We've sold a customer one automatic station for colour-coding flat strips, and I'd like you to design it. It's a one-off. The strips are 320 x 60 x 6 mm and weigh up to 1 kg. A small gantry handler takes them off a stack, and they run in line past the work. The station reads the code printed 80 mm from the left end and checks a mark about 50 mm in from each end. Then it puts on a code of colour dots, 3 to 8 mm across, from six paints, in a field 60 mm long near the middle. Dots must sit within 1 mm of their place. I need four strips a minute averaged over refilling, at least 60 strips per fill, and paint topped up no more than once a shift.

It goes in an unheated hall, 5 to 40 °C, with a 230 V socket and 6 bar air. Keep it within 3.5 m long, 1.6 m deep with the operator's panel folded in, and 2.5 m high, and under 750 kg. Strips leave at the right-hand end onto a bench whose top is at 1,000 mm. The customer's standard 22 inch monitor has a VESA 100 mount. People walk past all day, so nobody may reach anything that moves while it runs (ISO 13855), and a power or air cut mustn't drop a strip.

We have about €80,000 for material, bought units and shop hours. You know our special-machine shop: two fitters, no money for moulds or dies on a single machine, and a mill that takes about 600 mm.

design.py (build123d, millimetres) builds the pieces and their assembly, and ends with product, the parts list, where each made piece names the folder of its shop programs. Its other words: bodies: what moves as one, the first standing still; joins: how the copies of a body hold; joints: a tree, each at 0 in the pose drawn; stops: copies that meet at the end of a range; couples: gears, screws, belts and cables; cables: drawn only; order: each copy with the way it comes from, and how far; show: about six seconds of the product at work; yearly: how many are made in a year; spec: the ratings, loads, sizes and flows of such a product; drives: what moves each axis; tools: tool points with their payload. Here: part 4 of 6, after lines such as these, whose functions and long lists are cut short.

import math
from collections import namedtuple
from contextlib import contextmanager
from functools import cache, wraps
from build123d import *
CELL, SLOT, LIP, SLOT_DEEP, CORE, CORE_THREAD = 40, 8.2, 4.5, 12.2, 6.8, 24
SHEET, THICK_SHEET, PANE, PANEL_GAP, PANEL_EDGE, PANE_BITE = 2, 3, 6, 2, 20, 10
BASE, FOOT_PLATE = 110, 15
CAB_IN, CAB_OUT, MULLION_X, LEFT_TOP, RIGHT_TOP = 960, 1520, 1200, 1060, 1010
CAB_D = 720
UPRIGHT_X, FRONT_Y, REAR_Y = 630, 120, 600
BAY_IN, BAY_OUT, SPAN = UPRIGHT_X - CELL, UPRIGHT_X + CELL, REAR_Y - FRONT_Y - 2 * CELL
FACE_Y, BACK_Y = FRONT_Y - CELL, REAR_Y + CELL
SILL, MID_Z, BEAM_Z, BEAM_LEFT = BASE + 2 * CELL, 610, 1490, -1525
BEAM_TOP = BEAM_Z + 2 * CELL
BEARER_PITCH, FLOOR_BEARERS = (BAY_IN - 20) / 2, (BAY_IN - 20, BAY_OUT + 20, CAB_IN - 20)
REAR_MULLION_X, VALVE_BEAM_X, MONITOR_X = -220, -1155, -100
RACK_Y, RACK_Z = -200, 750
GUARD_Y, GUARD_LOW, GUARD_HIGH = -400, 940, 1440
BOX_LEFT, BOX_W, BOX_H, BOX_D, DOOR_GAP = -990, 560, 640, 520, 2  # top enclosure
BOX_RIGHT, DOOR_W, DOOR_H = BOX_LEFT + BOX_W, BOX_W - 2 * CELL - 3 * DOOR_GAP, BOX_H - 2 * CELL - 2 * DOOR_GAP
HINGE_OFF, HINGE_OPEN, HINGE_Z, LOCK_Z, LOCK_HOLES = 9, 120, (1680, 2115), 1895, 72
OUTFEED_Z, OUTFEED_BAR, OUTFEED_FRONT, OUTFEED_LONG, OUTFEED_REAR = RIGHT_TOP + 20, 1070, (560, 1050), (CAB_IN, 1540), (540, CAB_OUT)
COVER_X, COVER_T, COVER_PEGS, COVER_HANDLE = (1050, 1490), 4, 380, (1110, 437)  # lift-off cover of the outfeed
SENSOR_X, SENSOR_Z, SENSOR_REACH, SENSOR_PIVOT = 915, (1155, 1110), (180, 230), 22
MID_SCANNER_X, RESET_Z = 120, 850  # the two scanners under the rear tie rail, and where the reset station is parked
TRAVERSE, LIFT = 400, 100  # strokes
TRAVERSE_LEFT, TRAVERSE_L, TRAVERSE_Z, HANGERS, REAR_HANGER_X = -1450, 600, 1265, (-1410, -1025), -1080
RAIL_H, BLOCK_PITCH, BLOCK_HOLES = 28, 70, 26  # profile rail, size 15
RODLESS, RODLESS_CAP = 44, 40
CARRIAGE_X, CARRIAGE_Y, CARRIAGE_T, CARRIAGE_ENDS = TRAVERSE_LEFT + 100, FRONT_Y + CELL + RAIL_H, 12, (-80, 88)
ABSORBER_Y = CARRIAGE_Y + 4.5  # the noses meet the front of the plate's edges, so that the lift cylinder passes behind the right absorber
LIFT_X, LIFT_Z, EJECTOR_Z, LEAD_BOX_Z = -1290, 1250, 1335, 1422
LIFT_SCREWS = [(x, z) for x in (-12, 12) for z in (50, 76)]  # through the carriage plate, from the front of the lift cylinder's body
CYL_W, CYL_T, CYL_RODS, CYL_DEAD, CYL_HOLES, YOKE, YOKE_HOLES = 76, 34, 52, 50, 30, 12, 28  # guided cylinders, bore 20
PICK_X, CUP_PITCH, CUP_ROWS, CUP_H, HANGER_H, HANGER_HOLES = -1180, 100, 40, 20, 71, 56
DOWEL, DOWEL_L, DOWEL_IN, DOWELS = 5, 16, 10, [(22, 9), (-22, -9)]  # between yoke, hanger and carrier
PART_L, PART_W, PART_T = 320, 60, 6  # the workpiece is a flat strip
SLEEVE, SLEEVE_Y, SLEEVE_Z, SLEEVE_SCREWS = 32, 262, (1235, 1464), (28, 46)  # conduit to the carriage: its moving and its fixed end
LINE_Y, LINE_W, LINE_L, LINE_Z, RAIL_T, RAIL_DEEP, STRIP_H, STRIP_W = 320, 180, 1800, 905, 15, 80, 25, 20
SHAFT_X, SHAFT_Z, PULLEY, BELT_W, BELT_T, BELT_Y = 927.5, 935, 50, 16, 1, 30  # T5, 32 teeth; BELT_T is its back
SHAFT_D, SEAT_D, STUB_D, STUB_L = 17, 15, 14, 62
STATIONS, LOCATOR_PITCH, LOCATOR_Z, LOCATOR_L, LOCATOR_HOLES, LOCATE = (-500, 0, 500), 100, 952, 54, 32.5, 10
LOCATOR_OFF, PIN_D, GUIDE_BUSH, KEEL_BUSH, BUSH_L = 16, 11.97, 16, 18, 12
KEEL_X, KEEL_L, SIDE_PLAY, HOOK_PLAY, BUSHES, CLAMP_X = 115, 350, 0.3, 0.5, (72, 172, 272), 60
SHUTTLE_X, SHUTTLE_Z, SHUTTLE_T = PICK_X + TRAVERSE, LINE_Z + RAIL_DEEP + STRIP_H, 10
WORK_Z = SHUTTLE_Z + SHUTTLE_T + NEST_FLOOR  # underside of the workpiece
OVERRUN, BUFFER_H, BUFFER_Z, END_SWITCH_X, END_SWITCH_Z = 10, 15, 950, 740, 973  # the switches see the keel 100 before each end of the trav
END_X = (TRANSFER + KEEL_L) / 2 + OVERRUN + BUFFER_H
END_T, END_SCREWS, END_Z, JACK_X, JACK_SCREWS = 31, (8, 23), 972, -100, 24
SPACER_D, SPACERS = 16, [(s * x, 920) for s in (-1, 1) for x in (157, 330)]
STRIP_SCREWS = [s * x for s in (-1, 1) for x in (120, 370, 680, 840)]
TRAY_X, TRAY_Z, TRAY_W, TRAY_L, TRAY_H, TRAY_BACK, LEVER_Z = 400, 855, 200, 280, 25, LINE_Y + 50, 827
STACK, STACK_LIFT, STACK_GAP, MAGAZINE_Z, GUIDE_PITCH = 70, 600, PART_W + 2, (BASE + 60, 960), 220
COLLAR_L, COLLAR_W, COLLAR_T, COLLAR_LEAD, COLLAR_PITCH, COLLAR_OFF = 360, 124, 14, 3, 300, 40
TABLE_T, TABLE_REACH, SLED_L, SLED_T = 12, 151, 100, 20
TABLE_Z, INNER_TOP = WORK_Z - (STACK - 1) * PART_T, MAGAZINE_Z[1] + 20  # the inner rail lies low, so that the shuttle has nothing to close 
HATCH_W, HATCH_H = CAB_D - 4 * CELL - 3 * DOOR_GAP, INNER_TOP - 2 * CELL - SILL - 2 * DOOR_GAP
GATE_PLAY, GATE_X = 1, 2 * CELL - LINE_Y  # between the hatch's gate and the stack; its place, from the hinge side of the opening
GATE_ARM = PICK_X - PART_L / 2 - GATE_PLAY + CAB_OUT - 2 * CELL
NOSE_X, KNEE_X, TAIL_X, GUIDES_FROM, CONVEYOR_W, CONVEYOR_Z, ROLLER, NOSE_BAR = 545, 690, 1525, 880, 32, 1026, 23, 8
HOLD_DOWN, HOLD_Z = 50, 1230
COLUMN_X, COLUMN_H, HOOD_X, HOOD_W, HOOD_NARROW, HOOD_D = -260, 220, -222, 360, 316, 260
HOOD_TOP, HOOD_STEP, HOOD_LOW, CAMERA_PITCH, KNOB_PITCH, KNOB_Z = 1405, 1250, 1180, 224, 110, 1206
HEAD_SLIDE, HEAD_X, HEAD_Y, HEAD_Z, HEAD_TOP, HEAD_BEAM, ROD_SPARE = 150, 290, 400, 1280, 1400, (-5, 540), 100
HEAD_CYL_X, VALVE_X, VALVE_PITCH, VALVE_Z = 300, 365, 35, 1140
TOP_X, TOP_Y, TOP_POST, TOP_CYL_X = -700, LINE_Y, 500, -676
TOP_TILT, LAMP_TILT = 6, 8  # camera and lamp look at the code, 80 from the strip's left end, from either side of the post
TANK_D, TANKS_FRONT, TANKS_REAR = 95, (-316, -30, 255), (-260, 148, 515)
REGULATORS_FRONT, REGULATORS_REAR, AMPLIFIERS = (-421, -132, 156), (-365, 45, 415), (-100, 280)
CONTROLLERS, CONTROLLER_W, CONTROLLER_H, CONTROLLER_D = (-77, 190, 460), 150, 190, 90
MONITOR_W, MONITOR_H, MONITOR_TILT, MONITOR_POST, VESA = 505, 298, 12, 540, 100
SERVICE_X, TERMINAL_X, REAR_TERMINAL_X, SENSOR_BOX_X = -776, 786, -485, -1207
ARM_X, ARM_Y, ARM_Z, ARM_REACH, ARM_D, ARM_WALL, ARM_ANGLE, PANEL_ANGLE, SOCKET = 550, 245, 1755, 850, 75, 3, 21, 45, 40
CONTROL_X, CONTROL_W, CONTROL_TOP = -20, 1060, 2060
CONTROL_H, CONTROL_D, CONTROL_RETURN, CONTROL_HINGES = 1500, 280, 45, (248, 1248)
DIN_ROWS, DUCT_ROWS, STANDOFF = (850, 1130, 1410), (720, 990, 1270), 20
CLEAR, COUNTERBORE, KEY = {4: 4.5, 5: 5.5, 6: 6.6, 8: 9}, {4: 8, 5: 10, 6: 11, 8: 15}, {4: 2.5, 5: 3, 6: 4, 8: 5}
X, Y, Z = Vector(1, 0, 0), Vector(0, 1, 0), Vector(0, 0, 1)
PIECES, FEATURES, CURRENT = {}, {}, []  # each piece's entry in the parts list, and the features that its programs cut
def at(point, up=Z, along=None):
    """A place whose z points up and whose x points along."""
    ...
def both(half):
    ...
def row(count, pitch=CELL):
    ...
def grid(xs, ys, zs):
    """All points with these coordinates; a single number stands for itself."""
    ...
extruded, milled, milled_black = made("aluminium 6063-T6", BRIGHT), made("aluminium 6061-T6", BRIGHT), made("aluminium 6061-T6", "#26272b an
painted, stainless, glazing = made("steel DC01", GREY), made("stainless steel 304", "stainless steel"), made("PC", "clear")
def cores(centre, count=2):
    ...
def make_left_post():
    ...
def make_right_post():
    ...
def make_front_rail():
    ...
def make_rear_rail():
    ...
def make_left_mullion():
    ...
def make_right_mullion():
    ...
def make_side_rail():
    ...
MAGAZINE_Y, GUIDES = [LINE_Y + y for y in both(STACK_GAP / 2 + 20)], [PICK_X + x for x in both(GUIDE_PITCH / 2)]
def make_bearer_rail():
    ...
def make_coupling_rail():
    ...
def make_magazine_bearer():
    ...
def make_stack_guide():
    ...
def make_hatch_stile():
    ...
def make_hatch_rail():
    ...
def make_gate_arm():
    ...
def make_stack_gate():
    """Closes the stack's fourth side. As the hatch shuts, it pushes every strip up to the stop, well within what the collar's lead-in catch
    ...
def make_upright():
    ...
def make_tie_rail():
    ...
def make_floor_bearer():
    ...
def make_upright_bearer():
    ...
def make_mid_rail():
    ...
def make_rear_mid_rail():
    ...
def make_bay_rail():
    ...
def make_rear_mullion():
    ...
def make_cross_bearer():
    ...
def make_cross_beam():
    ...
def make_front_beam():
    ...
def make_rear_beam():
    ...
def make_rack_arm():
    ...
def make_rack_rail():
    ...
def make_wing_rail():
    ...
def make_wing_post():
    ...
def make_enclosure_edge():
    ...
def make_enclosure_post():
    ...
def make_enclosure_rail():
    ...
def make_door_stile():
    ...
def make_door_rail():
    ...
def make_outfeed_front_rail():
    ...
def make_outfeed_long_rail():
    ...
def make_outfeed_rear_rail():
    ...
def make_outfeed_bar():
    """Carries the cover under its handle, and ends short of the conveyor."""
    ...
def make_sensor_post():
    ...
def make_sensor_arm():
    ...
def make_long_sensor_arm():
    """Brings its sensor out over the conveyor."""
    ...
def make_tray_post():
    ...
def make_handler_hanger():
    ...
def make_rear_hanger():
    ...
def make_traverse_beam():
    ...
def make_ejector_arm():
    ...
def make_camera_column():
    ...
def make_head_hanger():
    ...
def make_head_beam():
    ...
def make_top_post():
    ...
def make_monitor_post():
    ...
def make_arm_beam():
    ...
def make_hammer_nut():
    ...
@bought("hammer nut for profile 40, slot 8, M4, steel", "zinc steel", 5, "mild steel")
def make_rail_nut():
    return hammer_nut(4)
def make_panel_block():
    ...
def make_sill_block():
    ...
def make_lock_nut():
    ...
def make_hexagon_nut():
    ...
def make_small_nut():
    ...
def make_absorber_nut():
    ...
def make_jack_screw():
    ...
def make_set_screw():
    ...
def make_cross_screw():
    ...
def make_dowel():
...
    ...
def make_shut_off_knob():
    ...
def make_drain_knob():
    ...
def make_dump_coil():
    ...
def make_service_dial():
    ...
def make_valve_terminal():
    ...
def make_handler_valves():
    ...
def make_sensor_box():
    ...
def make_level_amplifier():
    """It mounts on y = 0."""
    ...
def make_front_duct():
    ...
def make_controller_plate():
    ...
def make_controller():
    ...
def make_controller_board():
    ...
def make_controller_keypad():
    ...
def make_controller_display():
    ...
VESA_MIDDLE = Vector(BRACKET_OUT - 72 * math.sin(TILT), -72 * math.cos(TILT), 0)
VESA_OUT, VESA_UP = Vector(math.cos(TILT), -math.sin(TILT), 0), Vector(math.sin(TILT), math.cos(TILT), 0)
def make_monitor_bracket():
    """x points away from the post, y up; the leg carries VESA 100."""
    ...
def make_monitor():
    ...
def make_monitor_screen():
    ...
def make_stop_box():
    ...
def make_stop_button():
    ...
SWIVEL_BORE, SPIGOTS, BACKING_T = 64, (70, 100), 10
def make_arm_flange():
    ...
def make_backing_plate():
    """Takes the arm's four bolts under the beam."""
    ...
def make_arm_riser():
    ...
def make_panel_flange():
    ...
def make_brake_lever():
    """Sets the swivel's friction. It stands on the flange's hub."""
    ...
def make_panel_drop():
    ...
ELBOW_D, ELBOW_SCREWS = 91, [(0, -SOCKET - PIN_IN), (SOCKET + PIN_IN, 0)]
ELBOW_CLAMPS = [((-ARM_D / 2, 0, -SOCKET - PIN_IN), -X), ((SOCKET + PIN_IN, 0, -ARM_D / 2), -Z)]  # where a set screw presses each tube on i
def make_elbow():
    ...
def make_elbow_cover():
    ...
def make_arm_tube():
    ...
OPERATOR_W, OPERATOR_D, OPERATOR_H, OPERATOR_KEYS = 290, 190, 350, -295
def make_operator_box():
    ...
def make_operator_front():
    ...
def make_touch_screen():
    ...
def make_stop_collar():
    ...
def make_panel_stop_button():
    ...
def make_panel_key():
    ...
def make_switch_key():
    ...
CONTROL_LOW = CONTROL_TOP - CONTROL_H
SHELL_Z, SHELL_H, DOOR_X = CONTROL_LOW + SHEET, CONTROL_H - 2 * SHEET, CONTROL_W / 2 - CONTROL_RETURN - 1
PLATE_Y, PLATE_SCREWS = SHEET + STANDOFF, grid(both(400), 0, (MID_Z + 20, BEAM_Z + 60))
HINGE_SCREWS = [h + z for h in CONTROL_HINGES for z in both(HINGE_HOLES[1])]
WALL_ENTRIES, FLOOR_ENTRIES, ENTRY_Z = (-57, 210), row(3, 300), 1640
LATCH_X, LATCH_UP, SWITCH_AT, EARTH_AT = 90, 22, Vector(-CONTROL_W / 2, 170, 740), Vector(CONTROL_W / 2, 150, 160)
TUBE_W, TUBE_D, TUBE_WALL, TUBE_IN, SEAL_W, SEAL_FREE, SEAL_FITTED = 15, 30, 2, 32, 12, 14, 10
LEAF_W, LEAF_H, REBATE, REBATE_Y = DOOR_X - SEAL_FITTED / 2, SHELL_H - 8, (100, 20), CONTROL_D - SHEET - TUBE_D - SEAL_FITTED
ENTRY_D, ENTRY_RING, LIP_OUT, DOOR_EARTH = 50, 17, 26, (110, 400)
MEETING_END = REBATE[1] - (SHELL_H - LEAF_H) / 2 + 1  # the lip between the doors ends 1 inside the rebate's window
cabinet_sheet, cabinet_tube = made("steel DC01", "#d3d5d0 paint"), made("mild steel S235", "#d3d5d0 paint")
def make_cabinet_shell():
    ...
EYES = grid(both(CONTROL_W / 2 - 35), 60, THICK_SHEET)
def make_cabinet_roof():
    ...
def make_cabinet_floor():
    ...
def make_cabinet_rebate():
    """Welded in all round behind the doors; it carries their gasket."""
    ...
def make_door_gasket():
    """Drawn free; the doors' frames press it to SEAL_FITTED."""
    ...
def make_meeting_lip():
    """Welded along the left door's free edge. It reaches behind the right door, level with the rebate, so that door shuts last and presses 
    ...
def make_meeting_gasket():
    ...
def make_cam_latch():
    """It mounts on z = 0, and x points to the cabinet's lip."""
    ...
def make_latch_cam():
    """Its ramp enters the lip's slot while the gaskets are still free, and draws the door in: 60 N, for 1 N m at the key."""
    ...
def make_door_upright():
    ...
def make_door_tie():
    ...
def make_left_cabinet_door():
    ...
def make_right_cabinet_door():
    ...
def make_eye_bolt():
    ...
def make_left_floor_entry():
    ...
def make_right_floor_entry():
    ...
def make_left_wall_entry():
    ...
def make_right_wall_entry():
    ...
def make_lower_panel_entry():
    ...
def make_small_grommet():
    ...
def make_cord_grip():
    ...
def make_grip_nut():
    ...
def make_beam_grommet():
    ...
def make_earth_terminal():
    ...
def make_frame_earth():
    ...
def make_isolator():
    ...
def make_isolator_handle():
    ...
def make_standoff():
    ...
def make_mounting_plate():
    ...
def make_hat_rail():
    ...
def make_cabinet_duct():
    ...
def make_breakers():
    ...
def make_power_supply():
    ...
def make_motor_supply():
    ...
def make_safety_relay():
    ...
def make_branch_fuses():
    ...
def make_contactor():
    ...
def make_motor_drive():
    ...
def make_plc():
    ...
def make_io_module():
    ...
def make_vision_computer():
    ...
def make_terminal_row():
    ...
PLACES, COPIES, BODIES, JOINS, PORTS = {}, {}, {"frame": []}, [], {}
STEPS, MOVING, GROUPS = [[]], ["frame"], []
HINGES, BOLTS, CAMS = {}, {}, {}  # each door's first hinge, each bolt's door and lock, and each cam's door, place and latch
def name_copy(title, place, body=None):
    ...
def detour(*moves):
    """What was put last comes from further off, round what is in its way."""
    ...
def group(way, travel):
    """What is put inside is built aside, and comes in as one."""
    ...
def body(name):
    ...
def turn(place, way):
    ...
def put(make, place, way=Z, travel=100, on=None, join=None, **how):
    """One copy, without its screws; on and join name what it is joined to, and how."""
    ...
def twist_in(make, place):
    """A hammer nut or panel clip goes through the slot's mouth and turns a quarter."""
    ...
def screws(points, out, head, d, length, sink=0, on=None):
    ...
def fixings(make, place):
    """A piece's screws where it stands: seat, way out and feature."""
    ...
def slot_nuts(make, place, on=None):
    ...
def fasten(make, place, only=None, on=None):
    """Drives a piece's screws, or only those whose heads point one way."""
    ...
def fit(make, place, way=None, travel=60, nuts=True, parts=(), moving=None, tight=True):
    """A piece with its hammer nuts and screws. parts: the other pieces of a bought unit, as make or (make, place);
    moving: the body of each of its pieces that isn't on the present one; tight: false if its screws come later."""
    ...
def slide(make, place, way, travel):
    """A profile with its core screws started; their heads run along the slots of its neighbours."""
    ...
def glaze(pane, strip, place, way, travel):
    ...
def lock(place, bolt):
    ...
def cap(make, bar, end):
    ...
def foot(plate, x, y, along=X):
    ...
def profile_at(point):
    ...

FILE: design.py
def hang_panel(make, centre, out, up=Z, upright=True, sill=make_sill_block):
    """A panel on its clips, which sit in the profiles at its sides, or else under and over it; sill is the clip under it."""
    side = up.cross(out)
    place = at(centre, up, side)
    for seat, _, f in fixings(make, place):
        inward = side * -math.copysign(1, f.at.X) if upright else up * -math.copysign(1, f.at.Z)
        root = seat - out * CELL / 2 - inward * PANEL_EDGE
        clip = twist_in(make_panel_block if upright or f.at.Z > 0 else sill, at(root, inward, out.cross(inward)))
        JOINS.append([clip, profile_at(root - inward), "clamp"])
    return fit(make, place, travel=30)


def air(place, points, out, on, fitting=make_air_fitting):
    """Fittings and switches count as ports of the piece that they sit on."""
    for p in points:
        seat = place * at(p, out)
        PORTS[on] += PORTS[put(fitting, seat, turn(seat, Z), 10)]


def switch(place, point, out, along, on, make=make_cylinder_switch):
    seat = place * at(point, out, along)
    PORTS[on] += PORTS[put(make, seat, turn(seat, Z), 10, on, "clamp")]


def guided(cylinder, rods, place, stroke, rods_body, fitting=make_air_fitting, out_switch=make_cylinder_switch):
    name = fit(cylinder, place, parts=[rods], moving={rods: rods_body}, travel=30)
    air(place, grid(0, CYL_T, (-32, 8 - stroke - CYL_DEAD)), Y, name, fitting)
    switch(place, (30, CYL_T, -35), Y, Z, name, out_switch)
    switch(place, (-30, CYL_T, 15 - stroke - CYL_DEAD), Y, Z, name)


def build_middle_frame():
    for y, way in ((FACE_Y - 20, -Y), (BACK_Y + 20, Y)):
        put(make_tie_rail, at((-CAB_IN, y, BASE + CELL), X), way)
    for x in row(3, BEARER_PITCH):
        slide(make_floor_bearer, at((x, FACE_Y, BASE + CELL), Y), X, CAB_IN + CELL - x)
    for s in both(1):
        inner, outer, end = (at((s * x, FACE_Y, BASE + CELL), Y, X * s) for x in FLOOR_BEARERS)
        slide(make_floor_bearer, inner, X * s, 450)
        for y in (FRONT_Y, REAR_Y):
            fit(make_upright, Pos(s * UPRIGHT_X, y, BASE), Z)
            foot(make_foot_plate, s * UPRIGHT_X, y)
        slot_nuts(make_upright_bearer, outer)
        with group(X * s, 320):
            put(make_upright_bearer, outer)
            for way in both(1):
                fasten(make_upright_bearer, outer, Y * way)
        fasten(make_upright_bearer, outer, X * s)
        slide(make_floor_bearer, end, X * s, 60)
    drop, deck = BEAM_Z - MID_Z + 2 * CELL, MID_Z + CELL
    with group(Z, drop):
        fit(make_mid_rail, at((-BAY_IN, FRONT_Y + 20, MID_Z), X), Z)
        slide(make_tray_post, Pos(TRAY_X, FRONT_Y + 20, deck), X, 250)
    with group(Z, drop):
        fit(make_rear_mid_rail, at((-BAY_IN, REAR_Y + 20, MID_Z), X), Z)
        slide(make_rear_mullion, Pos(REAR_MULLION_X, REAR_Y + 20, deck), -X, 450)
    for s in both(1):
        slide(make_bay_rail, at((s * BAY_OUT, FRONT_Y - 20, MID_Z), X * s), Z, drop)
        slide(make_bay_rail, at((s * BAY_OUT, REAR_Y - 20, MID_Z), X * s), Z, drop)
        slide(make_cross_bearer, at((s * (BAY_IN + 20), FRONT_Y + CELL, LINE_Z - CELL), Y), Z, 700)
    slide(make_cross_bearer, at((-BAY_IN - 20, FRONT_Y + CELL, HOLD_Z), Y), Z, 320)
    slide(make_rack_rail, at((-BAY_IN, FRONT_Y - 20, RACK_Z), X), Z, 800)
    with group(Z, 820):
        arms = [fit(make_rack_arm, at((s * (BAY_IN + 20), RACK_Y, RACK_Z - 20), Y), Z) for s in both(1)]
        slide(make_rack_rail, at((-BAY_IN, RACK_Y + 20, RACK_Z), X), -Y, 60)
        for arm in arms:
            cap(make_double_cap, arm, 0)
    for x in both(BAY_OUT - 20):
        with group(Z, 570):
            post = put(make_wing_post, Pos(x, GUARD_Y + 20, GUARD_LOW))
            slide(make_wing_rail, at((x, GUARD_Y + CELL, GUARD_LOW + 20), Y), -Z, 60)
            glaze(make_wing_pane, make_wing_glazing, at((x, (GUARD_Y + CELL + FACE_Y) / 2, (GUARD_LOW + GUARD_HIGH) / 2), X), Z, 500)
            slide(make_wing_rail, at((x, GUARD_Y + CELL, GUARD_HIGH - 20), Y), Z, 60)
            for end in (0, 1):
                cap(make_small_cap, post, end)


def build_top_frame():
    beams = [put(make, at((BEAM_LEFT, y, BEAM_Z + CELL), X), -X, 1400) for make, y in ((make_front_beam, FRONT_Y), (make_rear_beam, REAR_Y))]
    across = lambda x: at((x, FRONT_Y + CELL, BEAM_Z + CELL), Y)
    with group(X, 450):
        fit(make_cross_beam, across(HEAD_X), Z)
        slide(make_head_hanger, Pos(HEAD_X, HEAD_HANGER_Y, HEAD_TOP), -Y, 180)
    with group(X, 180):
        fit(make_arm_beam, across(ARM_X), Z)
        for z, way in ((BEAM_Z, -Z), (BEAM_TOP, Z)):
            put(make_beam_grommet, at((ARM_X, ARM_Y, z), way), way, 12)
    with group(-X, 880):
        fit(make_cross_bearer, across(TOP_X), Z)
        slide(make_top_post, Pos(TOP_X, TOP_Y, BEAM_TOP), -Y, 220)
    for x in (VALVE_BEAM_X, BEAM_LEFT + 20):
        slide(make_cross_bearer, across(x), -X, x - BEAM_LEFT + CELL)
    cap(make_post_cap, slide(make_monitor_post, Pos(MONITOR_X, FRONT_Y + 20, BEAM_TOP), X, 830), 1)
    for x in HANGERS[::-1]:
        slide(make_handler_hanger, Pos(x, FRONT_Y, TRAVERSE_Z + 20), -X, x - BEAM_LEFT + CELL)
    cap(make_double_cap, slide(make_rear_hanger, Pos(REAR_HANGER_X, REAR_Y, TRAVERSE_Z + 20), -X, 500), 0)
    put(make_traverse_beam, at((TRAVERSE_LEFT, FRONT_Y, TRAVERSE_Z), X), -X, 650)
    for beam in beams:
        for end in (0, 1):
            cap(make_large_cap, beam, end)

def build_line():
    sides = [at((0, LINE_Y + s * LINE_W / 2, LINE_Z), Z, -X * s) for s in both(1)]
    rails = list(zip((make_front_line_rail, make_rear_line_rail), sides))
    with group(-X, 1600):
        front = put(*rails[0])
        for x in LOCATORS:
            put(make_guide_bush, at((x, LINE_Y - LINE_W / 2 + RAIL_T, LOCATOR_Z), -Y), Y, 20, front, "press")
        for x, z in SPACERS:
            put(make_line_spacer, at((x, LINE_Y - LINE_W / 2 + RAIL_T, z), Y), Y)
        for e in both(1):
            put(make_end_block, at((e * END_X, LINE_Y, SHAFT_Z), Z, X * e), Y)
            for y in both(KEEL_Y):
                put(make_buffer, at((e * END_X, LINE_Y + y, BUFFER_Z), -X * e), -X * e, 25)
        put(*rails[1], Y)
        for rail in rails:
            fasten(*rail)
    for x in both(END_SWITCH_X):
        put(make_end_switch, at((x, LINE_Y + LINE_W / 2, END_SWITCH_Z), Y), Y, 20)
    for s in both(1):
        for x in both(BAY_IN + 20):
            fit(make_line_bracket, at((x, LINE_Y + s * LINE_W / 2, LINE_Z), X * s, Y * s), Z, 120)
    for e, make, name in ((-1, make_idler_shaft, "idler shaft"), (1, make_drive_shaft, "drive shaft")):
        axle = at((e * SHAFT_X, LINE_Y, SHAFT_Z), Y)
        with body(name), group(X * e, 100):
            shaft = put(make, axle)
            for s in both(1):
                wheel = axle * at((0, 0, s * BELT_Y), Z * s)
                put(make_key, wheel * Pos(SHAFT_D / 2 - 3, 0, 0), X, 10)
                put(make_pulley, wheel, Y * s, 160)
                put(make_set_screw, wheel * at((0, shaft_steps(False)[1][0] / 2 + 8, 16.5), Y), turn(wheel, Y), 12)
        for s, block_make in zip(both(1), (make_floating_block, make_bearing_block)):
            seat = at((e * SHAFT_X, LINE_Y + s * LINE_W / 2, SHAFT_Z), -Z * e * s, X * e)
            with group(Y * s, 90):
                housing = put(block_make, seat)
                if s < 0:
                    put(make_wave_washer, seat * at((0, -BEARING_W, 0), -Y), Y, 15)
                outer = fit(make_bearing_outer_ring, seat * at((0, 0, 0), -Y), -Y * s, 15, parts=[make_bearing_inner_ring], moving={make_bearing_inner_ring: name})
            JOINS.extend([[outer, housing, "press"]] * (s > 0) + [[outer.replace("outer", "inner"), shaft, "press"]])
            fasten(block_make, seat)
            jack = seat * Pos(JACK_X, 0, 0)
            fit(make_jack_block, jack)
            put(make_hexagon_nut, jack * at((-8, -RAIL_T / 2, 0), -X), -X * e, 10)
            put(make_jack_screw, seat * at((BLOCK_HEEL - 40, -RAIL_T / 2, 0), -X), -X * e, 45)
    with body("drive shaft"):
        put(make_key, axle * Pos(STUB_D / 2 - 3, 0, STUB_KEY_Z), X, 10)
    fit(make_gearmotor, Pos(SHAFT_X, LINE_Y + LINE_W / 2 + RAIL_T, SHAFT_Z), parts=[make_gearmotor_output], moving={make_gearmotor_output: "drive shaft"})
    for y in both(BELT_Y):
        STEPS[-1].append({"put": [name_copy(make_belt.title, at((0, LINE_Y + y, SHAFT_Z), Y))], "in_place": "threaded"})
    for n, x in enumerate(LOCATORS, 1):  # pin and rod are tightened on the bench, by their flats; the pin in its bush then centres the cylinder
        seat = at((x, LINE_Y - LINE_W / 2, LOCATOR_Z), -Y)
        place = seat * Pos(0, 0, LOCATOR_OFF)
        with group(-Y, 30):
            cylinder = fit(make_locator_cylinder, place, parts=[make_locator_rod], moving={make_locator_rod: f"locator {n}"}, tight=False)
            with body(f"locator {n}"):
                put(make_locator_pin, place * at((0, 0, -6), -Z), Y, 25)
            put(make_locator_spacer, seat, Y, 40)
        fasten(make_locator_cylinder, place)
        air(place, grid(0, -26, (10, 44)), -Y, cylinder)
        switch(place, (0, 26, 30), Y, Z, cylinder, make_position_switch)  # senses the pin home and drawn back; only then may the station work, or the shuttle move
    for side in sides:
        put(make_wear_strip, side * Pos(0, 0, RAIL_DEEP), Z, 60)
        for point in grid(STRIP_SCREWS, RAIL_T / 2, RAIL_DEEP):
            put(make_shoulder_screw, side * Pos(point), Z, 40)
    with body("shuttle"):
        for s in both(1):
            place = at((SHUTTLE_X + KEEL_X, LINE_Y + s * KEEL_Y, SHUTTLE_Z), Z, -X * s)
            with group(-Y * s, 15):
                keel = put(make_keel, place)
                for bush, x in zip((make_catch_bush, make_locating_bush, make_catch_bush), BUSHES * (s < 0)):
                    put(bush, place * at((x - KEEL_X, -10, LOCATOR_Z - SHUTTLE_Z), -Y), -Y, 15, keel, "press")
            detour(X * 400, Z * 150)
        for y in both(BELT_Y):
            put(make_belt_clamp, Pos(SHUTTLE_X + CLAMP_X, LINE_Y + y, SHUTTLE_Z), Z, 70)
            for x in row(2, CLAMP_L):
                under = Pos(SHUTTLE_X + CLAMP_X + x, LINE_Y + y, SHUTTLE_Z - CLAMP_H)
                put(make_clamp_plate, under, X, 250)
                detour(-Y * y, Z * 150)
                fasten(make_clamp_plate, under)
                detour(X * 250, -Z * 120)
        fit(make_shuttle_plate, Pos(SHUTTLE_X, LINE_Y, SHUTTLE_Z))
        fit(make_nest, Pos(SHUTTLE_X, LINE_Y, SHUTTLE_Z + SHUTTLE_T))
    twist_in(make_hammer_nut, at((TRAY_X, FRONT_Y + LIP, LEVER_Z), -Y, Z))
    with group(-Y, 300):
        put(make_tray_bracket, Pos(TRAY_X, FRONT_Y, TRAY_Z))
        rest = fit(make_tray_rest, Pos(TRAY_X, FRONT_Y + 20, TRAY_Z))
    put(make_tray_lever, at((TRAY_X, FRONT_Y - TRAY_BRACKET, LEVER_Z), -Y, -Z), -Y, 25)
    pan = at((TRAY_X, TRAY_BACK, TRAY_Z + 10), -Y)
    with group(-Y, 300):
        tray = put(make_drip_tray, pan)
        for z, way in ((-SHEET, Y), (TRAY_L, -Y)):
            put(make_tray_end, pan * Pos(0, 0, z), way, 20, tray, "weld")  # TIG, leak tested
    JOINS.append([tray, rest, "rests"])
    for s in both(1):
        slide(make_sensor_post, Pos(s * SENSOR_X, REAR_Y - 20, MID_Z + CELL), X * s, 80)


def bearer_frame(z, rail_z):
    """Two bearers between two side rails; the strips pass between the bearers."""
    for x in (CAB_IN + 20, CAB_OUT - 20):
        fit(make_bearer_rail, at((-x, 2 * CELL, rail_z), Y), Z)
    for y, way in zip(MAGAZINE_Y, (-Y, Y)):
        slide(make_magazine_bearer, at((CELL - CAB_OUT, y, z), X), way, 320)


def build_magazine():
    low, high = MAGAZINE_Z
    fit(make_stack_stop, at((-CAB_IN - CELL, LINE_Y, low), -X, Z), -X, 30)
    axis, sled = Pos(PICK_X, MAGAZINE_Y[1] + 20, low), TABLE_Z - TABLE_REACH
    slot_nuts(make_stack_axis, axis)
    with group(Y, 110):
        fit(make_stack_axis, axis, nuts=False, parts=[(make_stack_sled, Pos(0, 0, sled - low))], moving={make_stack_sled: "stack table"}, tight=False)
        with body("stack table"):
            fit(make_table_post, Pos(PICK_X, LINE_Y, sled))
    fasten(make_stack_axis, axis)
    with body("stack table"):
        fit(make_stack_table, Pos(PICK_X, LINE_Y, TABLE_Z), travel=400)
    collar = Pos(PICK_X, LINE_Y, high + 20 + COLLAR_OFF)
    slot_nuts(make_stack_collar, collar)
    for point in grid([PICK_X + x for x in both(COLLAR_PITCH / 2)], MAGAZINE_Y, high + 20):
        put(make_collar_spacer, Pos(point))
    fit(make_stack_collar, collar, nuts=False)
    fit(make_stack_sensor, collar * Pos(0, STACK_SENSOR_Y, COLLAR_T))


def build_cabinet(s, top, post, mullion, wide, narrow, rear, inner):
    near, far, middle = s * (CAB_IN + 20), s * (CAB_OUT - 20), (SILL + top - 2 * CELL) / 2
    along = lambda y, z: at((s * (CAB_IN + 2 * CELL), y, z), X * s)
    across = lambda x, z: at((x, 2 * CELL, z), Y)
    with group(X * s, 700):
        posts = []
        for y in (CELL, CAB_D - CELL):
            for x, plate in ((CAB_IN + CELL, make_foot_plate), (CAB_OUT - CELL, make_corner_plate)):
                posts.append(put(post, Pos(s * x, y, BASE)))
                foot(plate, s * x, y, -X * s)
        with group(Z, top - BASE):
            for z in (BASE + CELL, top - CELL):
                fit(make_front_rail, along(20, z), Z)
            slide(mullion, Pos(s * MULLION_X, 20, SILL), -X * s, 220)
        for z in (BASE + CELL, top - CELL):
            slide(make_rear_rail, along(CAB_D - 20, z), Z, top - z + CELL)
        if s < 0:
            with group(Z, top - BASE):
                bearer_frame(MAGAZINE_Z[0], BASE + CELL)
                for point in grid(GUIDES, MAGAZINE_Y, MAGAZINE_Z[0] + 20):
                    put(make_stack_guide, Pos(point))
                screws(grid(GUIDES, MAGAZINE_Y, MAGAZINE_Z[0] - 20), -Z, "Cap", 8, 60)
        else:
            for x in (near, far):
                slide(make_side_rail, across(x, BASE + CELL), Z, top - BASE)
        slide(make_coupling_rail, across(near, MID_Z), Z, top - MID_Z + CELL)
        if s < 0:
            with group(Z, 200):
                bearer_frame(MAGAZINE_Z[1], INNER_TOP - CELL)
            screws(grid(GUIDES, MAGAZINE_Y, INNER_TOP), Z, "Cap", 8, 60)
            build_magazine()
        else:
            slide(make_side_rail, across(near, top - CELL), Z, 100)
        slide(make_side_rail, across(far, top - CELL), Z, 100)
        fit(make_safety_scanner, at((far, CAB_D / 2, BASE), Z, -X * s), travel=25)
        hang_panel(inner, (s * CAB_IN, CAB_D / 2, (MID_Z + (INNER_TOP if s < 0 else top) - CELL) / 2), -X * s)
        if s < 0:
            lower = hang_panel(make_left_lower_panel, (-CAB_IN, CAB_D / 2, SILL + LOW_OPEN / 2), X, upright=False, sill=make_panel_block)
            put(make_lower_panel_entry, at(LOWER_ENTRY, X), X, 15, lower, "snap")
    for y in (FACE_Y - 20, BACK_Y + 20):
        screws(grid(s * (CAB_IN + 2 * CELL), y, cores(BASE + CELL)), X * s, "Cap", 8, 100)
    screws(grid(s * (CAB_IN + CELL), (FRONT_Y - 20, REAR_Y - 20), cores(MID_Z)), X * s, "Cap", 8, 60)
    hang_panel(wide, (s * (MULLION_X + CELL + WIDE / 2), 0, middle), -Y)
    hang_panel(narrow, (s * (MULLION_X - CELL - NARROW / 2), 0, middle), -Y)
    hang_panel(rear, (s * CAB_X, CAB_D, middle), Y)
    return posts


def build_cabinets():
    build_cabinet(-1, LEFT_TOP, make_left_post, make_left_mullion, make_left_wide_panel, make_left_narrow_panel, make_left_rear_panel, make_left_inner_panel)
    fit(make_feed_deck, Pos(-CAB_X, CAB_D / 2, LEFT_TOP))
    for post in build_cabinet(1, RIGHT_TOP, make_right_post, make_right_mullion, make_right_wide_panel, make_right_narrow_panel, make_right_rear_panel, make_right_inner_panel):
        cap(make_large_cap, post, 1)
    hang_panel(make_right_end_panel, (CAB_OUT, CAB_D / 2, SILL + RIGHT_OPEN / 2), X)
    hang_panel(make_outfeed_deck, (CAB_X, CAB_D / 2, RIGHT_TOP), Z, Y)
    put(make_small_grommet, Pos(DECK_ENTRY - Z * SHEET), Z, 15)
    low = SILL + LOW_OPEN / 2
    hang_panel(make_middle_panel, (0, FRONT_Y, low), -Y, upright=False)
    hang_panel(make_middle_panel, (0, BACK_Y, low), Y, upright=False)
    for s in both(1):
        hang_panel(make_notched_bay_panel if s < 0 else make_bay_panel, (s * (BAY_OUT + BAY_W / 2), FACE_Y, low), -Y, upright=False)
        hang_panel(make_bay_panel, (s * (BAY_OUT + BAY_W / 2), REAR_Y, low), Y, upright=False)
    rails = [fit(make, at((x, y, OUTFEED_Z), X), Z, 30) for make, x, y in ((make_outfeed_front_rail, OUTFEED_FRONT[0], FRONT_Y + 60), (make_outfeed_long_rail, OUTFEED_LONG[0], FRONT_Y + 100), (make_outfeed_rear_rail, OUTFEED_REAR[0], REAR_Y - 60))]
    cap(make_small_cap, slide(make_outfeed_bar, at((OUTFEED_BAR, LINE_Y + 45, OUTFEED_Z), Y), X, CAB_OUT + 60 - OUTFEED_BAR), 0)
    for rail in rails:
        cap(make_small_cap, rail, 1)
    for rail in rails[::2]:
        cap(make_small_cap, rail, 0)
    tail = Pos(TAIL_X, LINE_Y, CONVEYOR_Z)
    fit(make_conveyor_frame, tail, travel=50, parts=[make_conveyor_belt, make_conveyor_roller], moving={make_conveyor_roller: "conveyor roller"}, tight=False)
    detour(X * (CAB_OUT + 60 - NOSE_X))
    fasten(make_conveyor_frame, tail)
    lid = Pos(0, 0, OUTFEED_Z + 20)
    pegs = [Vector(p) + lid.position for p in PEGS]
    for peg in pegs:
        twist_in(make_hammer_nut, Pos(peg - Z * LIP))
    screws(pegs, Z, "Cap", 6, 10)
    with group(Z, 30):
        cover = put(make_outfeed_cover, lid)
        for y in both(75):
            put(make_hexagon_nut, lid * at((COVER_HANDLE[0], COVER_HANDLE[1] + y, 0), -Z), -Z, 10)
        fit(make_handle, lid * Pos(*COVER_HANDLE, COVER_T), nuts=False)
    JOINS.extend([cover, rail, "rests"] for rail in rails[1:])


def light_sensor(place, target):
    """A sensor on its foot, tilted until its beam meets the target, and clamped there."""
    pivot = place * Pos(0, 0, SENSOR_PIVOT)
    aim = (pivot.inverse() * Pos(target)).position
    fit(make_sensor_foot, place, tight=False)
    fasten(make_sensor_foot, place, turn(place, Z))
    put(make_light_sensor, pivot * Rot(round(math.degrees(math.atan2(-aim.Y, aim.Z))), 0, 0), turn(place, -X), 30)
    fasten(make_sensor_foot, place, turn(place, X))


def build_sensors():
    """Each light sensor looks at the middle of the strip's width, on its upper face: in the nest, on the conveyor and in the collar."""
    in_nest, on_conveyor = WORK_Z + PART_T, CONVEYOR_Z + ROLLER / 2 + 1 + PART_T
    for n, (make, x, top) in enumerate(((make_sensor_arm, -SENSOR_X, in_nest), (make_long_sensor_arm, SENSOR_X, on_conveyor))):
        end = REAR_Y - CELL - SENSOR_REACH[n]
        with group(Z, 100):
            cap(make_small_cap, fit(make, at((x, end, SENSOR_Z[n]), Y), Z), 0)
            light_sensor(at((x, end + 20, SENSOR_Z[n] - 20), -Z, -X), (x, LINE_Y, top))
        cap(make_small_cap, f"Sensor post-{n + 1}", 1)
    light_sensor(at((REAR_HANGER_X, REAR_Y - CELL, TRAVERSE_Z + 60), -Y), (REAR_HANGER_X, LINE_Y, in_nest))
    for s in both(1):  # one faces the front, the other the rear
        fit(make_safety_scanner, at((s * MID_SCANNER_X, BACK_Y + 20, BASE), Z, -Y * s), travel=25)
    put(make_reset_station, at((CAB_X, CAB_D, RESET_Z), Y, -X), Y, 30, "Right rear panel-1", "magnet")


def build_handler():
    middle = TRAVERSE_LEFT + TRAVERSE_L / 2
    track, barrel = at((middle, FRONT_Y + CELL, TRAVERSE_Z), Y), Pos(middle, FRONT_Y + 20, TRAVERSE_Z - 20 - RODLESS / 2)
    fit(make_traverse_rail, track)
    caps = [Pos(x, 0, 0) for x in both((BARREL_L + RODLESS_CAP) / 2)]
    runner = (make_rodless_slider, make_rodless_coupling)
    cylinder = fit(make_rodless_barrel, barrel, -Z, parts=[*((make_rodless_cap, c) for c in caps), *((m, Pos(-TRAVERSE / 2, 0, 0)) for m in runner)], moving=dict.fromkeys(runner, "carriage"))
    for c, x in zip(caps, both(TRAVERSE / 2)):
        air(barrel * c, [(0, -RODLESS / 2, -8)], -Y, cylinder, make_small_fitting)
        switch(barrel, (x, -RODLESS / 2, 0), -Y, X, cylinder)
    rear = CARRIAGE_Y + CARRIAGE_T
    with body("carriage"):
        for x in row(2, BLOCK_PITCH)[::-1]:
            put(make_traverse_carriage, track * Pos(x - TRAVERSE / 2, 0, 0), -X, 170)
        plate = Pos(CARRIAGE_X, CARRIAGE_Y, TRAVERSE_Z)
        with group(Y, 60):
            arm = put(make_ejector_arm, at((CARRIAGE_X + 102, rear + 20, EJECTOR_Z), X))
            slot_nuts(make_carriage_plate, plate)
            put(make_carriage_plate, plate, -Y)
            fasten(make_carriage_plate, plate, -Y)
            for z in cores(EJECTOR_Z):
                put(make_cover_strip, at((CARRIAGE_X + 199, rear, z), -Y), -Y, 10, arm, "clamp")
            cap(make_double_cap, arm, 1)
            fit(make_ejector, Pos(CARRIAGE_X + 195, rear + 20, EJECTOR_Z + CELL))
        fasten(make_carriage_plate, plate, Y)
        fit(make_moving_holder, at((CARRIAGE_X, rear, SLEEVE_Z[0]), Y, -X), nuts=False)
        guided(make_lift_cylinder, make_lift_rods, at((LIFT_X, rear, LIFT_Z), -Z, -X), LIFT, "tool", make_small_fitting)
        screws([(LIFT_X + x, CARRIAGE_Y, LIFT_Z + z) for x, z in LIFT_SCREWS], -Y, "Button", 5, 20)
    with body("tool"):
        yoke = Pos(LIFT_X, TOOL_Y, LIFT_Z - 2 - YOKE)
        carrier = yoke * Pos(0, 0, -HANGER_H)
        with group(-Z, 30):
            hanger = put(make_tool_hanger, yoke)
            for pin, (x, y) in zip((make_dowel, make_diamond_pin), DOWELS):
                for z, out in ((-DOWEL_IN, Z), (DOWEL_IN - HANGER_H, -Z)):
                    put(pin, yoke * at((x, y * out.Z, z), out, -Vector(x, y * out.Z)), out, 15, hanger, "press")
        fasten(make_tool_hanger, yoke)
        with group(-Z, 50):
            plate = put(make_tool_carrier, carrier)
            for x, y, _ in CUPS:
                put(make_suction_cup, carrier * Pos(x, y, -10), -Z, 10)
            air(carrier, CUPS, Z, plate, make_small_fitting)
            fit(make_distributor, carrier * Pos(PICK_X - LIFT_X, LINE_Y - TOOL_Y, 0))
        fasten(make_tool_carrier, carrier)
    for s, edge in zip(both(1), CARRIAGE_ENDS):
        end = middle + s * TRAVERSE_L / 2
        fit(make_stop_plate, at((end, FRONT_Y, TRAVERSE_Z), Z * s, X * s))
        put(make_shock_absorber, at((CARRIAGE_X + edge + TRAVERSE * (s > 0), ABSORBER_Y, TRAVERSE_Z), -X * s), X * s, 30)
        put(make_absorber_nut, at((end + STOP_T * s, ABSORBER_Y, TRAVERSE_Z), X * s), X * s, 40)
    fit(make_fixed_holder, at((VALVE_BEAM_X, SLEEVE_Y, BEAM_Z), -Z, -X))
    fit(make_lead_box, at((HANGERS[1] + 20, FRONT_Y - 20, LEAD_BOX_Z), X))
    fit(make_left_port_block, Pos(TRAVERSE_LEFT, FACE_Y, TRAVERSE_Z))
    fit(make_right_port_block, Pos(TRAVERSE_LEFT + TRAVERSE_L - 65, FACE_Y, TRAVERSE_Z))


def build_stations():
    fit(make_hold_plate, Pos(-BAY_IN, LINE_Y, HOLD_Z))
    guided(make_hold_cylinder, make_hold_rods, at((10 - BAY_IN, LINE_Y, HOLD_Z - 50), -Z, Y), HOLD_DOWN, "hold-down", out_switch=make_position_switch)
    with body("hold-down"):
        yoke = at((10 - BAY_IN + CYL_T / 2, LINE_Y, HOLD_Z - 52 - YOKE), Z, Y)
        fit(make_tool_hanger, yoke)
        fit(make_hold_pad, yoke * Pos(0, 0, -HANGER_H), X, 100)

    column, hood = Pos(COLUMN_X, FRONT_Y + CELL + 20, BEAM_Z), Pos(HOOD_X, FRONT_Y + CELL, HOOD_TOP)
    fit(make_camera_column, column)
    fit(make_junction_box, column * Pos(0, 0, COLUMN_H))
    fit(make_hood_spacer, column)
    with group(-Z, 60):
        put(make_hood_roof, hood)
        for x in both(STAY_X):
            put(make_hood_stay, hood * Pos(x, 0, -ROOF_T), -Z, 30)
        fasten(make_hood_roof, hood, Z)
    fasten(make_hood_roof, hood, -Z)
    fit(make_hood_face, hood)
    fit(make_hood_cover, hood * Pos(0, 0, HOOD_STEP - HOOD_TOP), -Z, 170)
    for x in row(2, CAMERA_PITCH):
        holder = hood * Pos(x, 0, KNOB_Z - HOOD_TOP)
        with group(-Z, 80):
            put(make_camera_holder, holder)
            fit(make_camera, holder * Pos(0, CAMERA_Y, 8), travel=130)
    for x in KNOBS:
        put(make_knob_screw, hood * at((x, -6, KNOB_Z - HOOD_TOP), -Y), -Y, 25)

    plate, under = Pos(HEAD_X, HEAD_HANGER_Y, HEAD_TOP), HEAD_TOP - HEAD_PLATE_T
    put(make_head_plate, plate, -Z, 30)
    fasten(make_head_plate, plate, -Z)
    with group(-Y, 400):
        beam = put(make_head_beam, at((HEAD_BEAM[0], HEAD_Y, HEAD_Z), X))
        for end in (0, 1):
            cap(make_small_cap, beam, end)
        fit(make_head_riser, Pos(HEAD_X + HEAD_OFF, HEAD_Y, under))
        track, centre = at((HEAD_BEAM[1] - 210, HEAD_Y, HEAD_Z - 20), -Z), HEAD_CYL_X + SLIDE_L / 2
        fit(make_head_rail, track)
        put(make_encoder_scale, Pos(centre - HEAD_SLIDE / 2, HEAD_Y + CELL / 2, HEAD_Z - 10), Y, 30, beam, "glue")
        with body("head"):
            for x in row(2, BLOCK_PITCH):
                put(make_head_carriage, at((centre + x, HEAD_Y, HEAD_Z - 20), -Z), X, 220)
            put(make_valve_plate, Pos(VALVE_X, LINE_Y, SLIDE_Z - 10), -Z)
            fit(make_slide_plate, Pos(centre, HEAD_Y, SLIDE_Z), Y, 130)
            fit(make_encoder_head, Pos(centre, HEAD_Y + READER_Y, SLIDE_Z), travel=30)
            guided(make_slide_cylinder, make_slide_rods, at((HEAD_CYL_X, HEAD_Y, SLIDE_Z - 10), -X, Y), HEAD_SLIDE, "frame")
            for s in both(1):
                for x in row(3, VALVE_PITCH):
                    fit(make_dosing_valve, at((VALVE_X + x, LINE_Y + 5 * s, VALVE_Z), Z, -X * s), Y * s if s < 0 else -Z, 110)
        fit(make_rod_anchor, Pos(HEAD_CYL_X - ROD_SPARE - HEAD_SLIDE - YOKE, HEAD_Y, HEAD_Z - 20))
    guide = Pos(HEAD_X + HEAD_OFF, FLUID_Y, under)
    with group(-Y, 120):
        bulkhead = put(make_hose_block, guide)
        for s in both(1):
            air(guide, [(0, 15 * s, -20), (56, 15 * s, -42)], Y * s, bulkhead)
        screws([guide.position + SPARE_PORTS[0]], -Y, "Button", 5, 10)
    fasten(make_head_plate, plate, Z)

    top = Pos(TOP_X, TOP_Y, TOP_Z)
    fit(make_top_block, top)
    put(make_top_camera, top * Pos(TOP_CAMERA_X, 0, 0), -Z)
    fit(make_top_plate, top)
    guided(make_slide_cylinder, make_slide_rods, at((TOP_CYL_X, TOP_Y, TOP_Z + 10), -X, -Y), HEAD_SLIDE, "top yoke")
    with body("top yoke"):
        holder = Pos(TOP_CYL_X - ROD_SPARE - HEAD_SLIDE - YOKE, TOP_Y, TOP_Z + 10 + CYL_T / 2)
        with group(-X, 40):
            put(make_lamp_holder, holder)
            put(make_spot_lamp, holder * Location(LAMP_PIVOT, (0, -LAMP_TILT, 0)), Y, 50)
            screws([holder.position + LAMP_SCREW], -Y, "Cap", 5, 25)
        fasten(make_lamp_holder, holder)


def hinge(place, door, nuts=True):
    leaf = fit(make_hinge_post_leaf, place, nuts=nuts, parts=[make_hinge_door_leaf], moving={make_hinge_door_leaf: door})
    HINGES.setdefault(door, (leaf, place))

def guard_door(name, corner, makes, width, high, hinge_zs, lock_z, gate=False):
    """A glazed door whose opening has this lower right corner. Its switch lets the drives run only while the bolt is home. gate: it carries the stack's gate."""
    (stile, rail, pane, strip), left = makes, -DOOR_GAP - width

    def cross_bar(z, way):
        with group(way, 60):
            fit(rail, corner * at((left + CELL, 20, z), X), Z)
            if gate:
                slide(make_gate_arm, corner * at((GATE_X, CELL, z), Y), turn(corner, X), -GATE_X)

    with body(name), group(turn(corner, -Y), 60 + (GATE_ARM + CELL) * gate):
        for x in (left + 20, left + width - 20):
            put(stile, corner * Pos(x, 20, DOOR_GAP))
        cross_bar(DOOR_GAP + 20, -Z)
        glaze(pane, strip, corner * at((left + width / 2, 20, DOOR_GAP + high / 2), -Y), Z, high)
        cross_bar(DOOR_GAP + high - 20, Z)
        if gate:
            put(make_stack_gate, corner * Pos(GATE_X, CELL + GATE_ARM + 20, DOOR_GAP), Z, high + CELL)
        lock(corner * Pos(left + 20, 0, lock_z), name + " bolt")
    for z in hinge_zs:
        hinge(corner * Pos(-DOOR_GAP / 2, -HINGE_OFF, z), name)
    fit(make_door_switch, corner * Pos(left - 2 * DOOR_GAP - 20, 0, lock_z))


def build_guards():
    xs, zs = (BOX_LEFT + 20, BOX_RIGHT - 20), (BEAM_TOP + 20, BEAM_TOP + BOX_H - 20)
    cx, cy, cz = BOX_LEFT + BOX_W / 2, FACE_Y + BOX_D / 2, BEAM_TOP + BOX_H / 2
    with group(Z, BOX_H):
        edges = [put(make_enclosure_edge, at((x, FACE_Y, z), Y)) for x in xs for z in zs]
        for y, way in ((FACE_Y + BOX_D - 20, Y), (FACE_Y + 20, -Y)):
            for x in xs:
                slide(make_enclosure_post, Pos(x, y, BEAM_TOP + CELL), way, 60)
            for z in zs:
                slide(make_enclosure_rail, at((BOX_LEFT + CELL, y, z), X), way, 60)
            if way == Y:
                for x in xs:
                    glaze(make_enclosure_side_pane, make_side_glazing, at((x, cy, cz), X), -Y, BOX_D)
                glaze(make_enclosure_roof_pane, make_roof_glazing, Pos(cx, cy, zs[1]), -Y, BOX_D)
        for edge in edges:
            for end in (0, 1):
                cap(make_small_cap, edge, end)
        fit(make_enclosure_rear_pane, at((cx, FACE_Y + BOX_D, cz), Y, -X))
    for y in (FACE_Y + 20, FACE_Y + BOX_D - 20):
        for x, way in ((BOX_LEFT, -X), (BOX_RIGHT, X)):
            seat = at((x, y, BEAM_TOP), Z, way)
            gusset = fit(make_gusset, seat, Z)
            put(make_gusset_cover, seat * GUSSET_SLOPE, (way + Z).normalized(), 15, gusset, "press")
    low = BEAM_TOP + CELL
    guard_door("door", Pos(BOX_RIGHT - CELL, FACE_Y, low), (make_door_stile, make_door_rail, make_door_pane, make_door_glazing), DOOR_W, DOOR_H, [z - low for z in HINGE_Z], LOCK_Z - low)
    hatch = at((-CAB_OUT, 2 * CELL, SILL), Z, -Y)  # the strips are pushed in here, onto the lowered table
    guard_door("hatch", hatch, (make_hatch_stile, make_hatch_rail, make_hatch_pane, make_hatch_glazing), HATCH_W, HATCH_H, (100, HATCH_H - 100), HATCH_H - 200, gate=True)
    pane = fit(make_guard_pane, at((0, GUARD_Y, (GUARD_LOW + GUARD_HIGH) / 2), -Y))
    put(make_edge_trim, Pos(0, GUARD_Y - PANE / 2, GUARD_HIGH), Z, 20, pane, "clamp")


def build_air_and_fluid():
    fit(make_front_duct, Pos(0, FRONT_Y, MID_Z + 20))
    knob = (make_tank_knob, Pos(0, TANK_Y - TANK_D / 2 - 2, 28 - TANK_DEEP))
    for y, tanks, regulators in ((FACE_Y, TANKS_REAR, REGULATORS_REAR), (RACK_Y, TANKS_FRONT, REGULATORS_FRONT)):
        for x in tanks:
            if x == TANKS_FRONT[0]:
                fit(make_short_tank_holder, Pos(x, y, RACK_Z), parts=[make_short_tank])
            else:
                fit(make_tank_holder, Pos(x, y, RACK_Z), parts=[make_tank, knob])
        for x in regulators:
            fit(make_regulator, Pos(x, y, RACK_Z), parts=[make_regulator_knob, (make_regulator_dial, Pos(0, -56, -54))])
    for x in AMPLIFIERS:
        fit(make_level_amplifier, Pos(x, FACE_Y, RACK_Z))
    fit(make_pressure_valve, Pos(REGULATORS_FRONT[0] + 16, RACK_Y + 20, RACK_Z - 20))
    tops = [(make, Pos(x, -27, 35)) for make, x in zip((make_shut_off_knob, make_service_knob, make_dump_coil), SERVICE_MODULES)]
    fit(make_service_unit, Pos(SERVICE_X, FACE_Y, MID_Z - 20), parts=[*tops, (make_drain_knob, Pos(SERVICE_MODULES[1], -27, -142)), (make_service_dial, Pos(SERVICE_MODULES[1], -70, 2))])
    fit(make_valve_terminal, Pos(TERMINAL_X, FRONT_Y - 20, MID_Z + CELL))
    fit(make_valve_terminal, at((REAR_TERMINAL_X, REAR_Y - 20, BEAM_Z), -Z))
    fit(make_handler_valves, Pos(VALVE_BEAM_X, LINE_Y, BEAM_TOP))
    fit(make_sensor_box, Pos(SENSOR_BOX_X, FRONT_Y - 20, BEAM_TOP))


STOP_HOLE = Vector(-MULLION_X - CELL - WIDE / 2, 0, SILL + LEFT_OPEN / 2) + Vector(STOP_ENTRY)
ARM_WAY = Vector(1, 0, 0).rotate(Axis.Z, ARM_ANGLE)
ARM_END = Vector(ARM_X, ARM_Y, BEAM_TOP) + ARM_WAY * ARM_REACH


def build_controls():
    for x in CONTROLLERS:
        plate = Pos(x, FACE_Y, BEAM_Z + 7)
        slot_nuts(make_controller_plate, plate)
        with group(-Y, 60):
            put(make_controller_plate, plate)
            fit(make_controller, plate * Pos(0, -6, 0), -Y, parts=[make_controller_board, make_controller_keypad, make_controller_display])
            fasten(make_controller_plate, plate, Y)
        fasten(make_controller_plate, plate, -Y)
    bracket = at((MONITOR_X + VESA / 2 + 12, FRONT_Y, BEAM_TOP + MONITOR_POST - 38), -X, -Y)
    slot_nuts(make_monitor_bracket, bracket)
    put(make_monitor_bracket, bracket, -Y)
    fasten(make_monitor_bracket, bracket, -Y)
    facing = turn(bracket, VESA_OUT)
    fit(make_monitor, bracket * at(VESA_MIDDLE + VESA_OUT * THICK_SHEET / 2 + Z * (VESA / 2 + 12), VESA_UP, -Z), facing, parts=[make_monitor_screen])
    fasten(make_monitor_bracket, bracket, -facing)
    put(make_small_grommet, at(STOP_HOLE + Y * SHEET, -Y), -Y, 15)
    fit(make_stop_box, Pos(10 - CAB_OUT, 0, LEFT_TOP - CELL), parts=[(make_stop_button, Pos(0, -56, 0))])

    put(make_backing_plate, Pos(ARM_X, ARM_Y, BEAM_Z), -Z, 20)
    fit(make_arm_flange, Pos(ARM_X, ARM_Y, BEAM_TOP), parts=[(make_arm_riser, Rot(0, 0, ARM_ANGLE))], moving={make_arm_riser: "arm"})
    near, far = at((ARM_X, ARM_Y, ARM_Z), Z, ARM_WAY), at((ARM_END.X, ARM_END.Y, ARM_Z), Z, -ARM_WAY)
    with body("arm"):
        fit(make_elbow, near, Z, SPIGOTS[0] + 10, parts=[make_elbow_cover])
        put(make_arm_tube, near * at((SOCKET, 0, 0), X), ARM_WAY, SPIGOTS[1] + 10)
        fit(make_elbow, far, ARM_WAY, SPIGOTS[1] + 10, parts=[make_elbow_cover])
    box, face = Location(ARM_END, (0, 0, PANEL_ANGLE)), Pos(0, -OPERATOR_D / 2, 0)
    keys = [(make_stop_collar, -75, -4), (make_panel_stop_button, -75, -7), (make_panel_key, 10, -4), (make_panel_key, 70, -4), (make_switch_key, 70, -24)]
    with body("panel"), group(-Z, SPIGOTS[0] + 10):
        fit(make_operator_box, box, Z, parts=[(make_operator_front, face), (make_touch_screen, face), *((m, face * Pos(x, y, OPERATOR_KEYS)) for m, x, y in keys)])
        fit(make_panel_flange, box, parts=[make_brake_lever, (make_panel_drop, Rot(0, 0, ARM_ANGLE - PANEL_ANGLE))], moving={make_panel_drop: "arm"})
    with body("arm"):
        for elbow in (near, far):
            for x, z in ELBOW_SCREWS:
                for s in both(1):
                    put(make_cross_screw, elbow * at((x, s * ELBOW_D / 2, z), Y * s), turn(elbow, Y * s), 25)
            for point, out in ELBOW_CLAMPS:
                put(make_set_screw, elbow * at(Vector(point) + out * 8, out), turn(elbow, out), 12)


def build_control_cabinet():
    base, shell = Pos(CONTROL_X, BACK_Y, CONTROL_LOW), Pos(CONTROL_X, BACK_Y, SHELL_Z)
    roof, back = base * Pos(0, 0, CONTROL_H - SHEET), BACK_Y + CONTROL_D
    slot_nuts(make_cabinet_shell, shell)
    for x, _, z in PLATE_SCREWS:
        twist_in(make_hammer_nut, at((CONTROL_X + x, BACK_Y - LIP, z), Y))
    with group(Y, 100):
        walls = put(make_cabinet_shell, shell)
        floor = put(make_cabinet_floor, base, -Z, 30, walls, "weld")  # MAG, stitched, the seams sealed before coating
        rebate = put(make_cabinet_rebate, shell * Pos(0, REBATE_Y, 0), Z, SHELL_H, walls, "weld")
        put(make_cabinet_roof, roof, Z, 30, walls, "weld")
        for p in EYES:
            put(make_eye_bolt, roof * Pos(p), Z, 30)
            put(make_lock_nut, roof * at((p[0], p[1], 0), -Z), -Z, 30)
        put(make_cord_grip, base * at((FLOOR_ENTRIES[0], 150, 0), -Z), -Z, 20)
        put(make_grip_nut, base * Pos(FLOOR_ENTRIES[0], 150, SHEET), Z, 20)
        for make, x in zip((make_left_floor_entry, make_right_floor_entry), FLOOR_ENTRIES[1:]):
            put(make, base * Pos(x, 150, 0), Z, 15, floor, "snap")
        for make, x in zip((make_left_wall_entry, make_right_wall_entry), WALL_ENTRIES):
            put(make, at((CONTROL_X + x, BACK_Y, ENTRY_Z), Y), Y, 15, walls, "snap")
        put(make_door_gasket, shell * at((0, REBATE_Y, SHELL_H / 2), Y), Y, 60, rebate, "glue")
        put(make_earth_terminal, shell * at(EARTH_AT - X * SHEET, -X), -X, 140)
        detour(Y * CONTROL_D)
        put(make_isolator, shell * at(SWITCH_AT + X * SHEET, X), X, 140)
        detour(Y * CONTROL_D)
        put(make_isolator_handle, shell * at(SWITCH_AT, -X), -X, 20)
    fasten(make_cabinet_shell, shell)
    fit(make_frame_earth, Pos(-BAY_OUT - 90, REAR_Y - 20, MID_Z + CELL))
    for x, _, z in PLATE_SCREWS:
        put(make_standoff, at((CONTROL_X + x, BACK_Y + SHEET, z), Y), Y, 20)
    plate, face = base * Pos(0, PLATE_Y, 0), BACK_Y + PLATE_Y + 3
    with group(Y, CONTROL_D):
        put(make_mounting_plate, plate)
        for f in FEATURES[make_mounting_plate.title]:
            if f.size == CLEAR[5]:
                put(make_small_nut, plate * at((f.at.X, 0, f.at.Z), -Y), -Y, 10)
        for z in DUCT_ROWS:
            fit(make_cabinet_duct, at((CONTROL_X, face, z), Z, -X))
        for z, devices in zip(DIN_ROWS, DEVICES):
            rail = fit(make_hat_rail, Pos(CONTROL_X, face, z))
            for make, x in devices:
                put(make, Pos(CONTROL_X + x, face, z), X, 520 - x, rail, "clamp")
    fasten(make_mounting_plate, plate)
    for s, name, leaf in zip(both(1), ("left cabinet door", "right cabinet door"), (make_left_cabinet_door, make_right_cabinet_door)):
        x = CONTROL_X + s * DOOR_X
        door = at((x, back, CONTROL_LOW + CONTROL_H / 2 + s * LEAF_H / 2), -Z * s, -X * s)
        for z in HINGE_SCREWS:
            put(make_hexagon_nut, at((x + s * HINGE_HOLES[0], back - SHEET, SHELL_Z + z), -Y), -X * s, 50)
        with body(name), group(Y, 60):
            sheet, middle = put(leaf, door), -SHEET - TUBE_D / 2
            tubes = [put(make_door_upright, door * Pos(u + TUBE_W / 2, middle, 0), -Y, 40, sheet, "weld") for u in (TUBE_IN, LEAF_W - TUBE_W)]
            for z in (TUBE_W / 2, LEAF_H - TUBE_W / 2):
                put(make_door_tie, door * at((TUBE_IN + TUBE_W, middle, z), X, -Z), -Y, 40, sheet, "weld")
            if s < 0:
                lip = put(make_meeting_lip, door * Pos(LEAF_W, 0, MEETING_END), X, 20, tubes[1], "weld")
                put(make_meeting_gasket, door * at((LEAF_W + SEAL_FITTED + TUBE_W / 2, REBATE_Y - CONTROL_D, LEAF_H / 2), Y), Y, 60, lip, "glue")
            for f in FEATURES[leaf.title]:
                if f.kind == "drill":
                    put(make_earth_terminal if f.at.X == DOOR_EARTH[0] else make_hexagon_nut, door * at(f.at - Y * SHEET, -Y), -Y, 15)
            fasten(leaf, door)
            fit(make_handle, door * at((DOOR_X - 50, 0, LEAF_H / 2), Y), nuts=False)
        for z in CONTROL_HINGES:
            hinge(at((x, back + HINGE_OFF, SHELL_Z + z), -Z * s, X * s), name, nuts=False)
        with body(name):
            for e, cam in ((-1, name + " cam"), (1, name + " top cam")):
                place = at((CONTROL_X + s * LATCH_X, back, CONTROL_LOW + CONTROL_H / 2 + e * (LEAF_H / 2 - LATCH_UP)), Y, Z * e)
                CAMS[cam] = (name, place, fit(make_cam_latch, place, -Z * e, 30, parts=[make_latch_cam], moving={make_latch_cam: cam}))


DEVICES = [[(make_breakers, -320), (make_terminal_row, -160), (make_branch_fuses, -40), (make_terminal_row, 80), (make_terminal_row, 260)],
           [(make_power_supply, -320), (make_motor_supply, -220), (make_safety_relay, -80), (make_contactor, 0), (make_contactor, 50), (make_branch_fuses, 125), (make_motor_drive, 200)],
           [(make_plc, -290), (make_io_module, -185), (make_io_module, -110), (make_vision_computer, 200)]]


# ---------------------------------------------------------------- Cables and hoses
# A lead is one line for all its cores; ties hold the lanes to the profiles every 300, and are left off; in the cabinet the wires lie in the ducts

CABLES = []
LEAD, GREY_LEAD, EARTH, HOSE, FREE = "black rubber", "#8c9094 plastic", "#8fb52a plastic", "#dfe3e4 plastic", 500
LOW_LANE, HIGH_LANE, LANE_Y, WIRING_Y = 700, 1450, 500, 830


def out_of(name, k=0, lead=30):
    """The straight start of a line at a copy's k-th port."""
    on, point, out = PORTS[name][k]
    return [(on, point), (on, point + out * lead)]


def into(name, k=0, lead=30):
    return out_of(name, k, lead)[::-1]


def spot(name, k=0):
    return PORTS[name][k][1]


def via(*points, on="frame", k=0, gap=7):
    """Corners of a line's way; the k-th line of a bundle lies round the first."""
    angle = math.radians(60 * k + 10 + 30 * (k > 6))
    shift = Vector(math.cos(angle), math.sin(angle), math.sin(angle)) * gap * ((k > 0) + 0.8 * (k > 6))
    return [(on, Vector(p) + shift) for p in points]
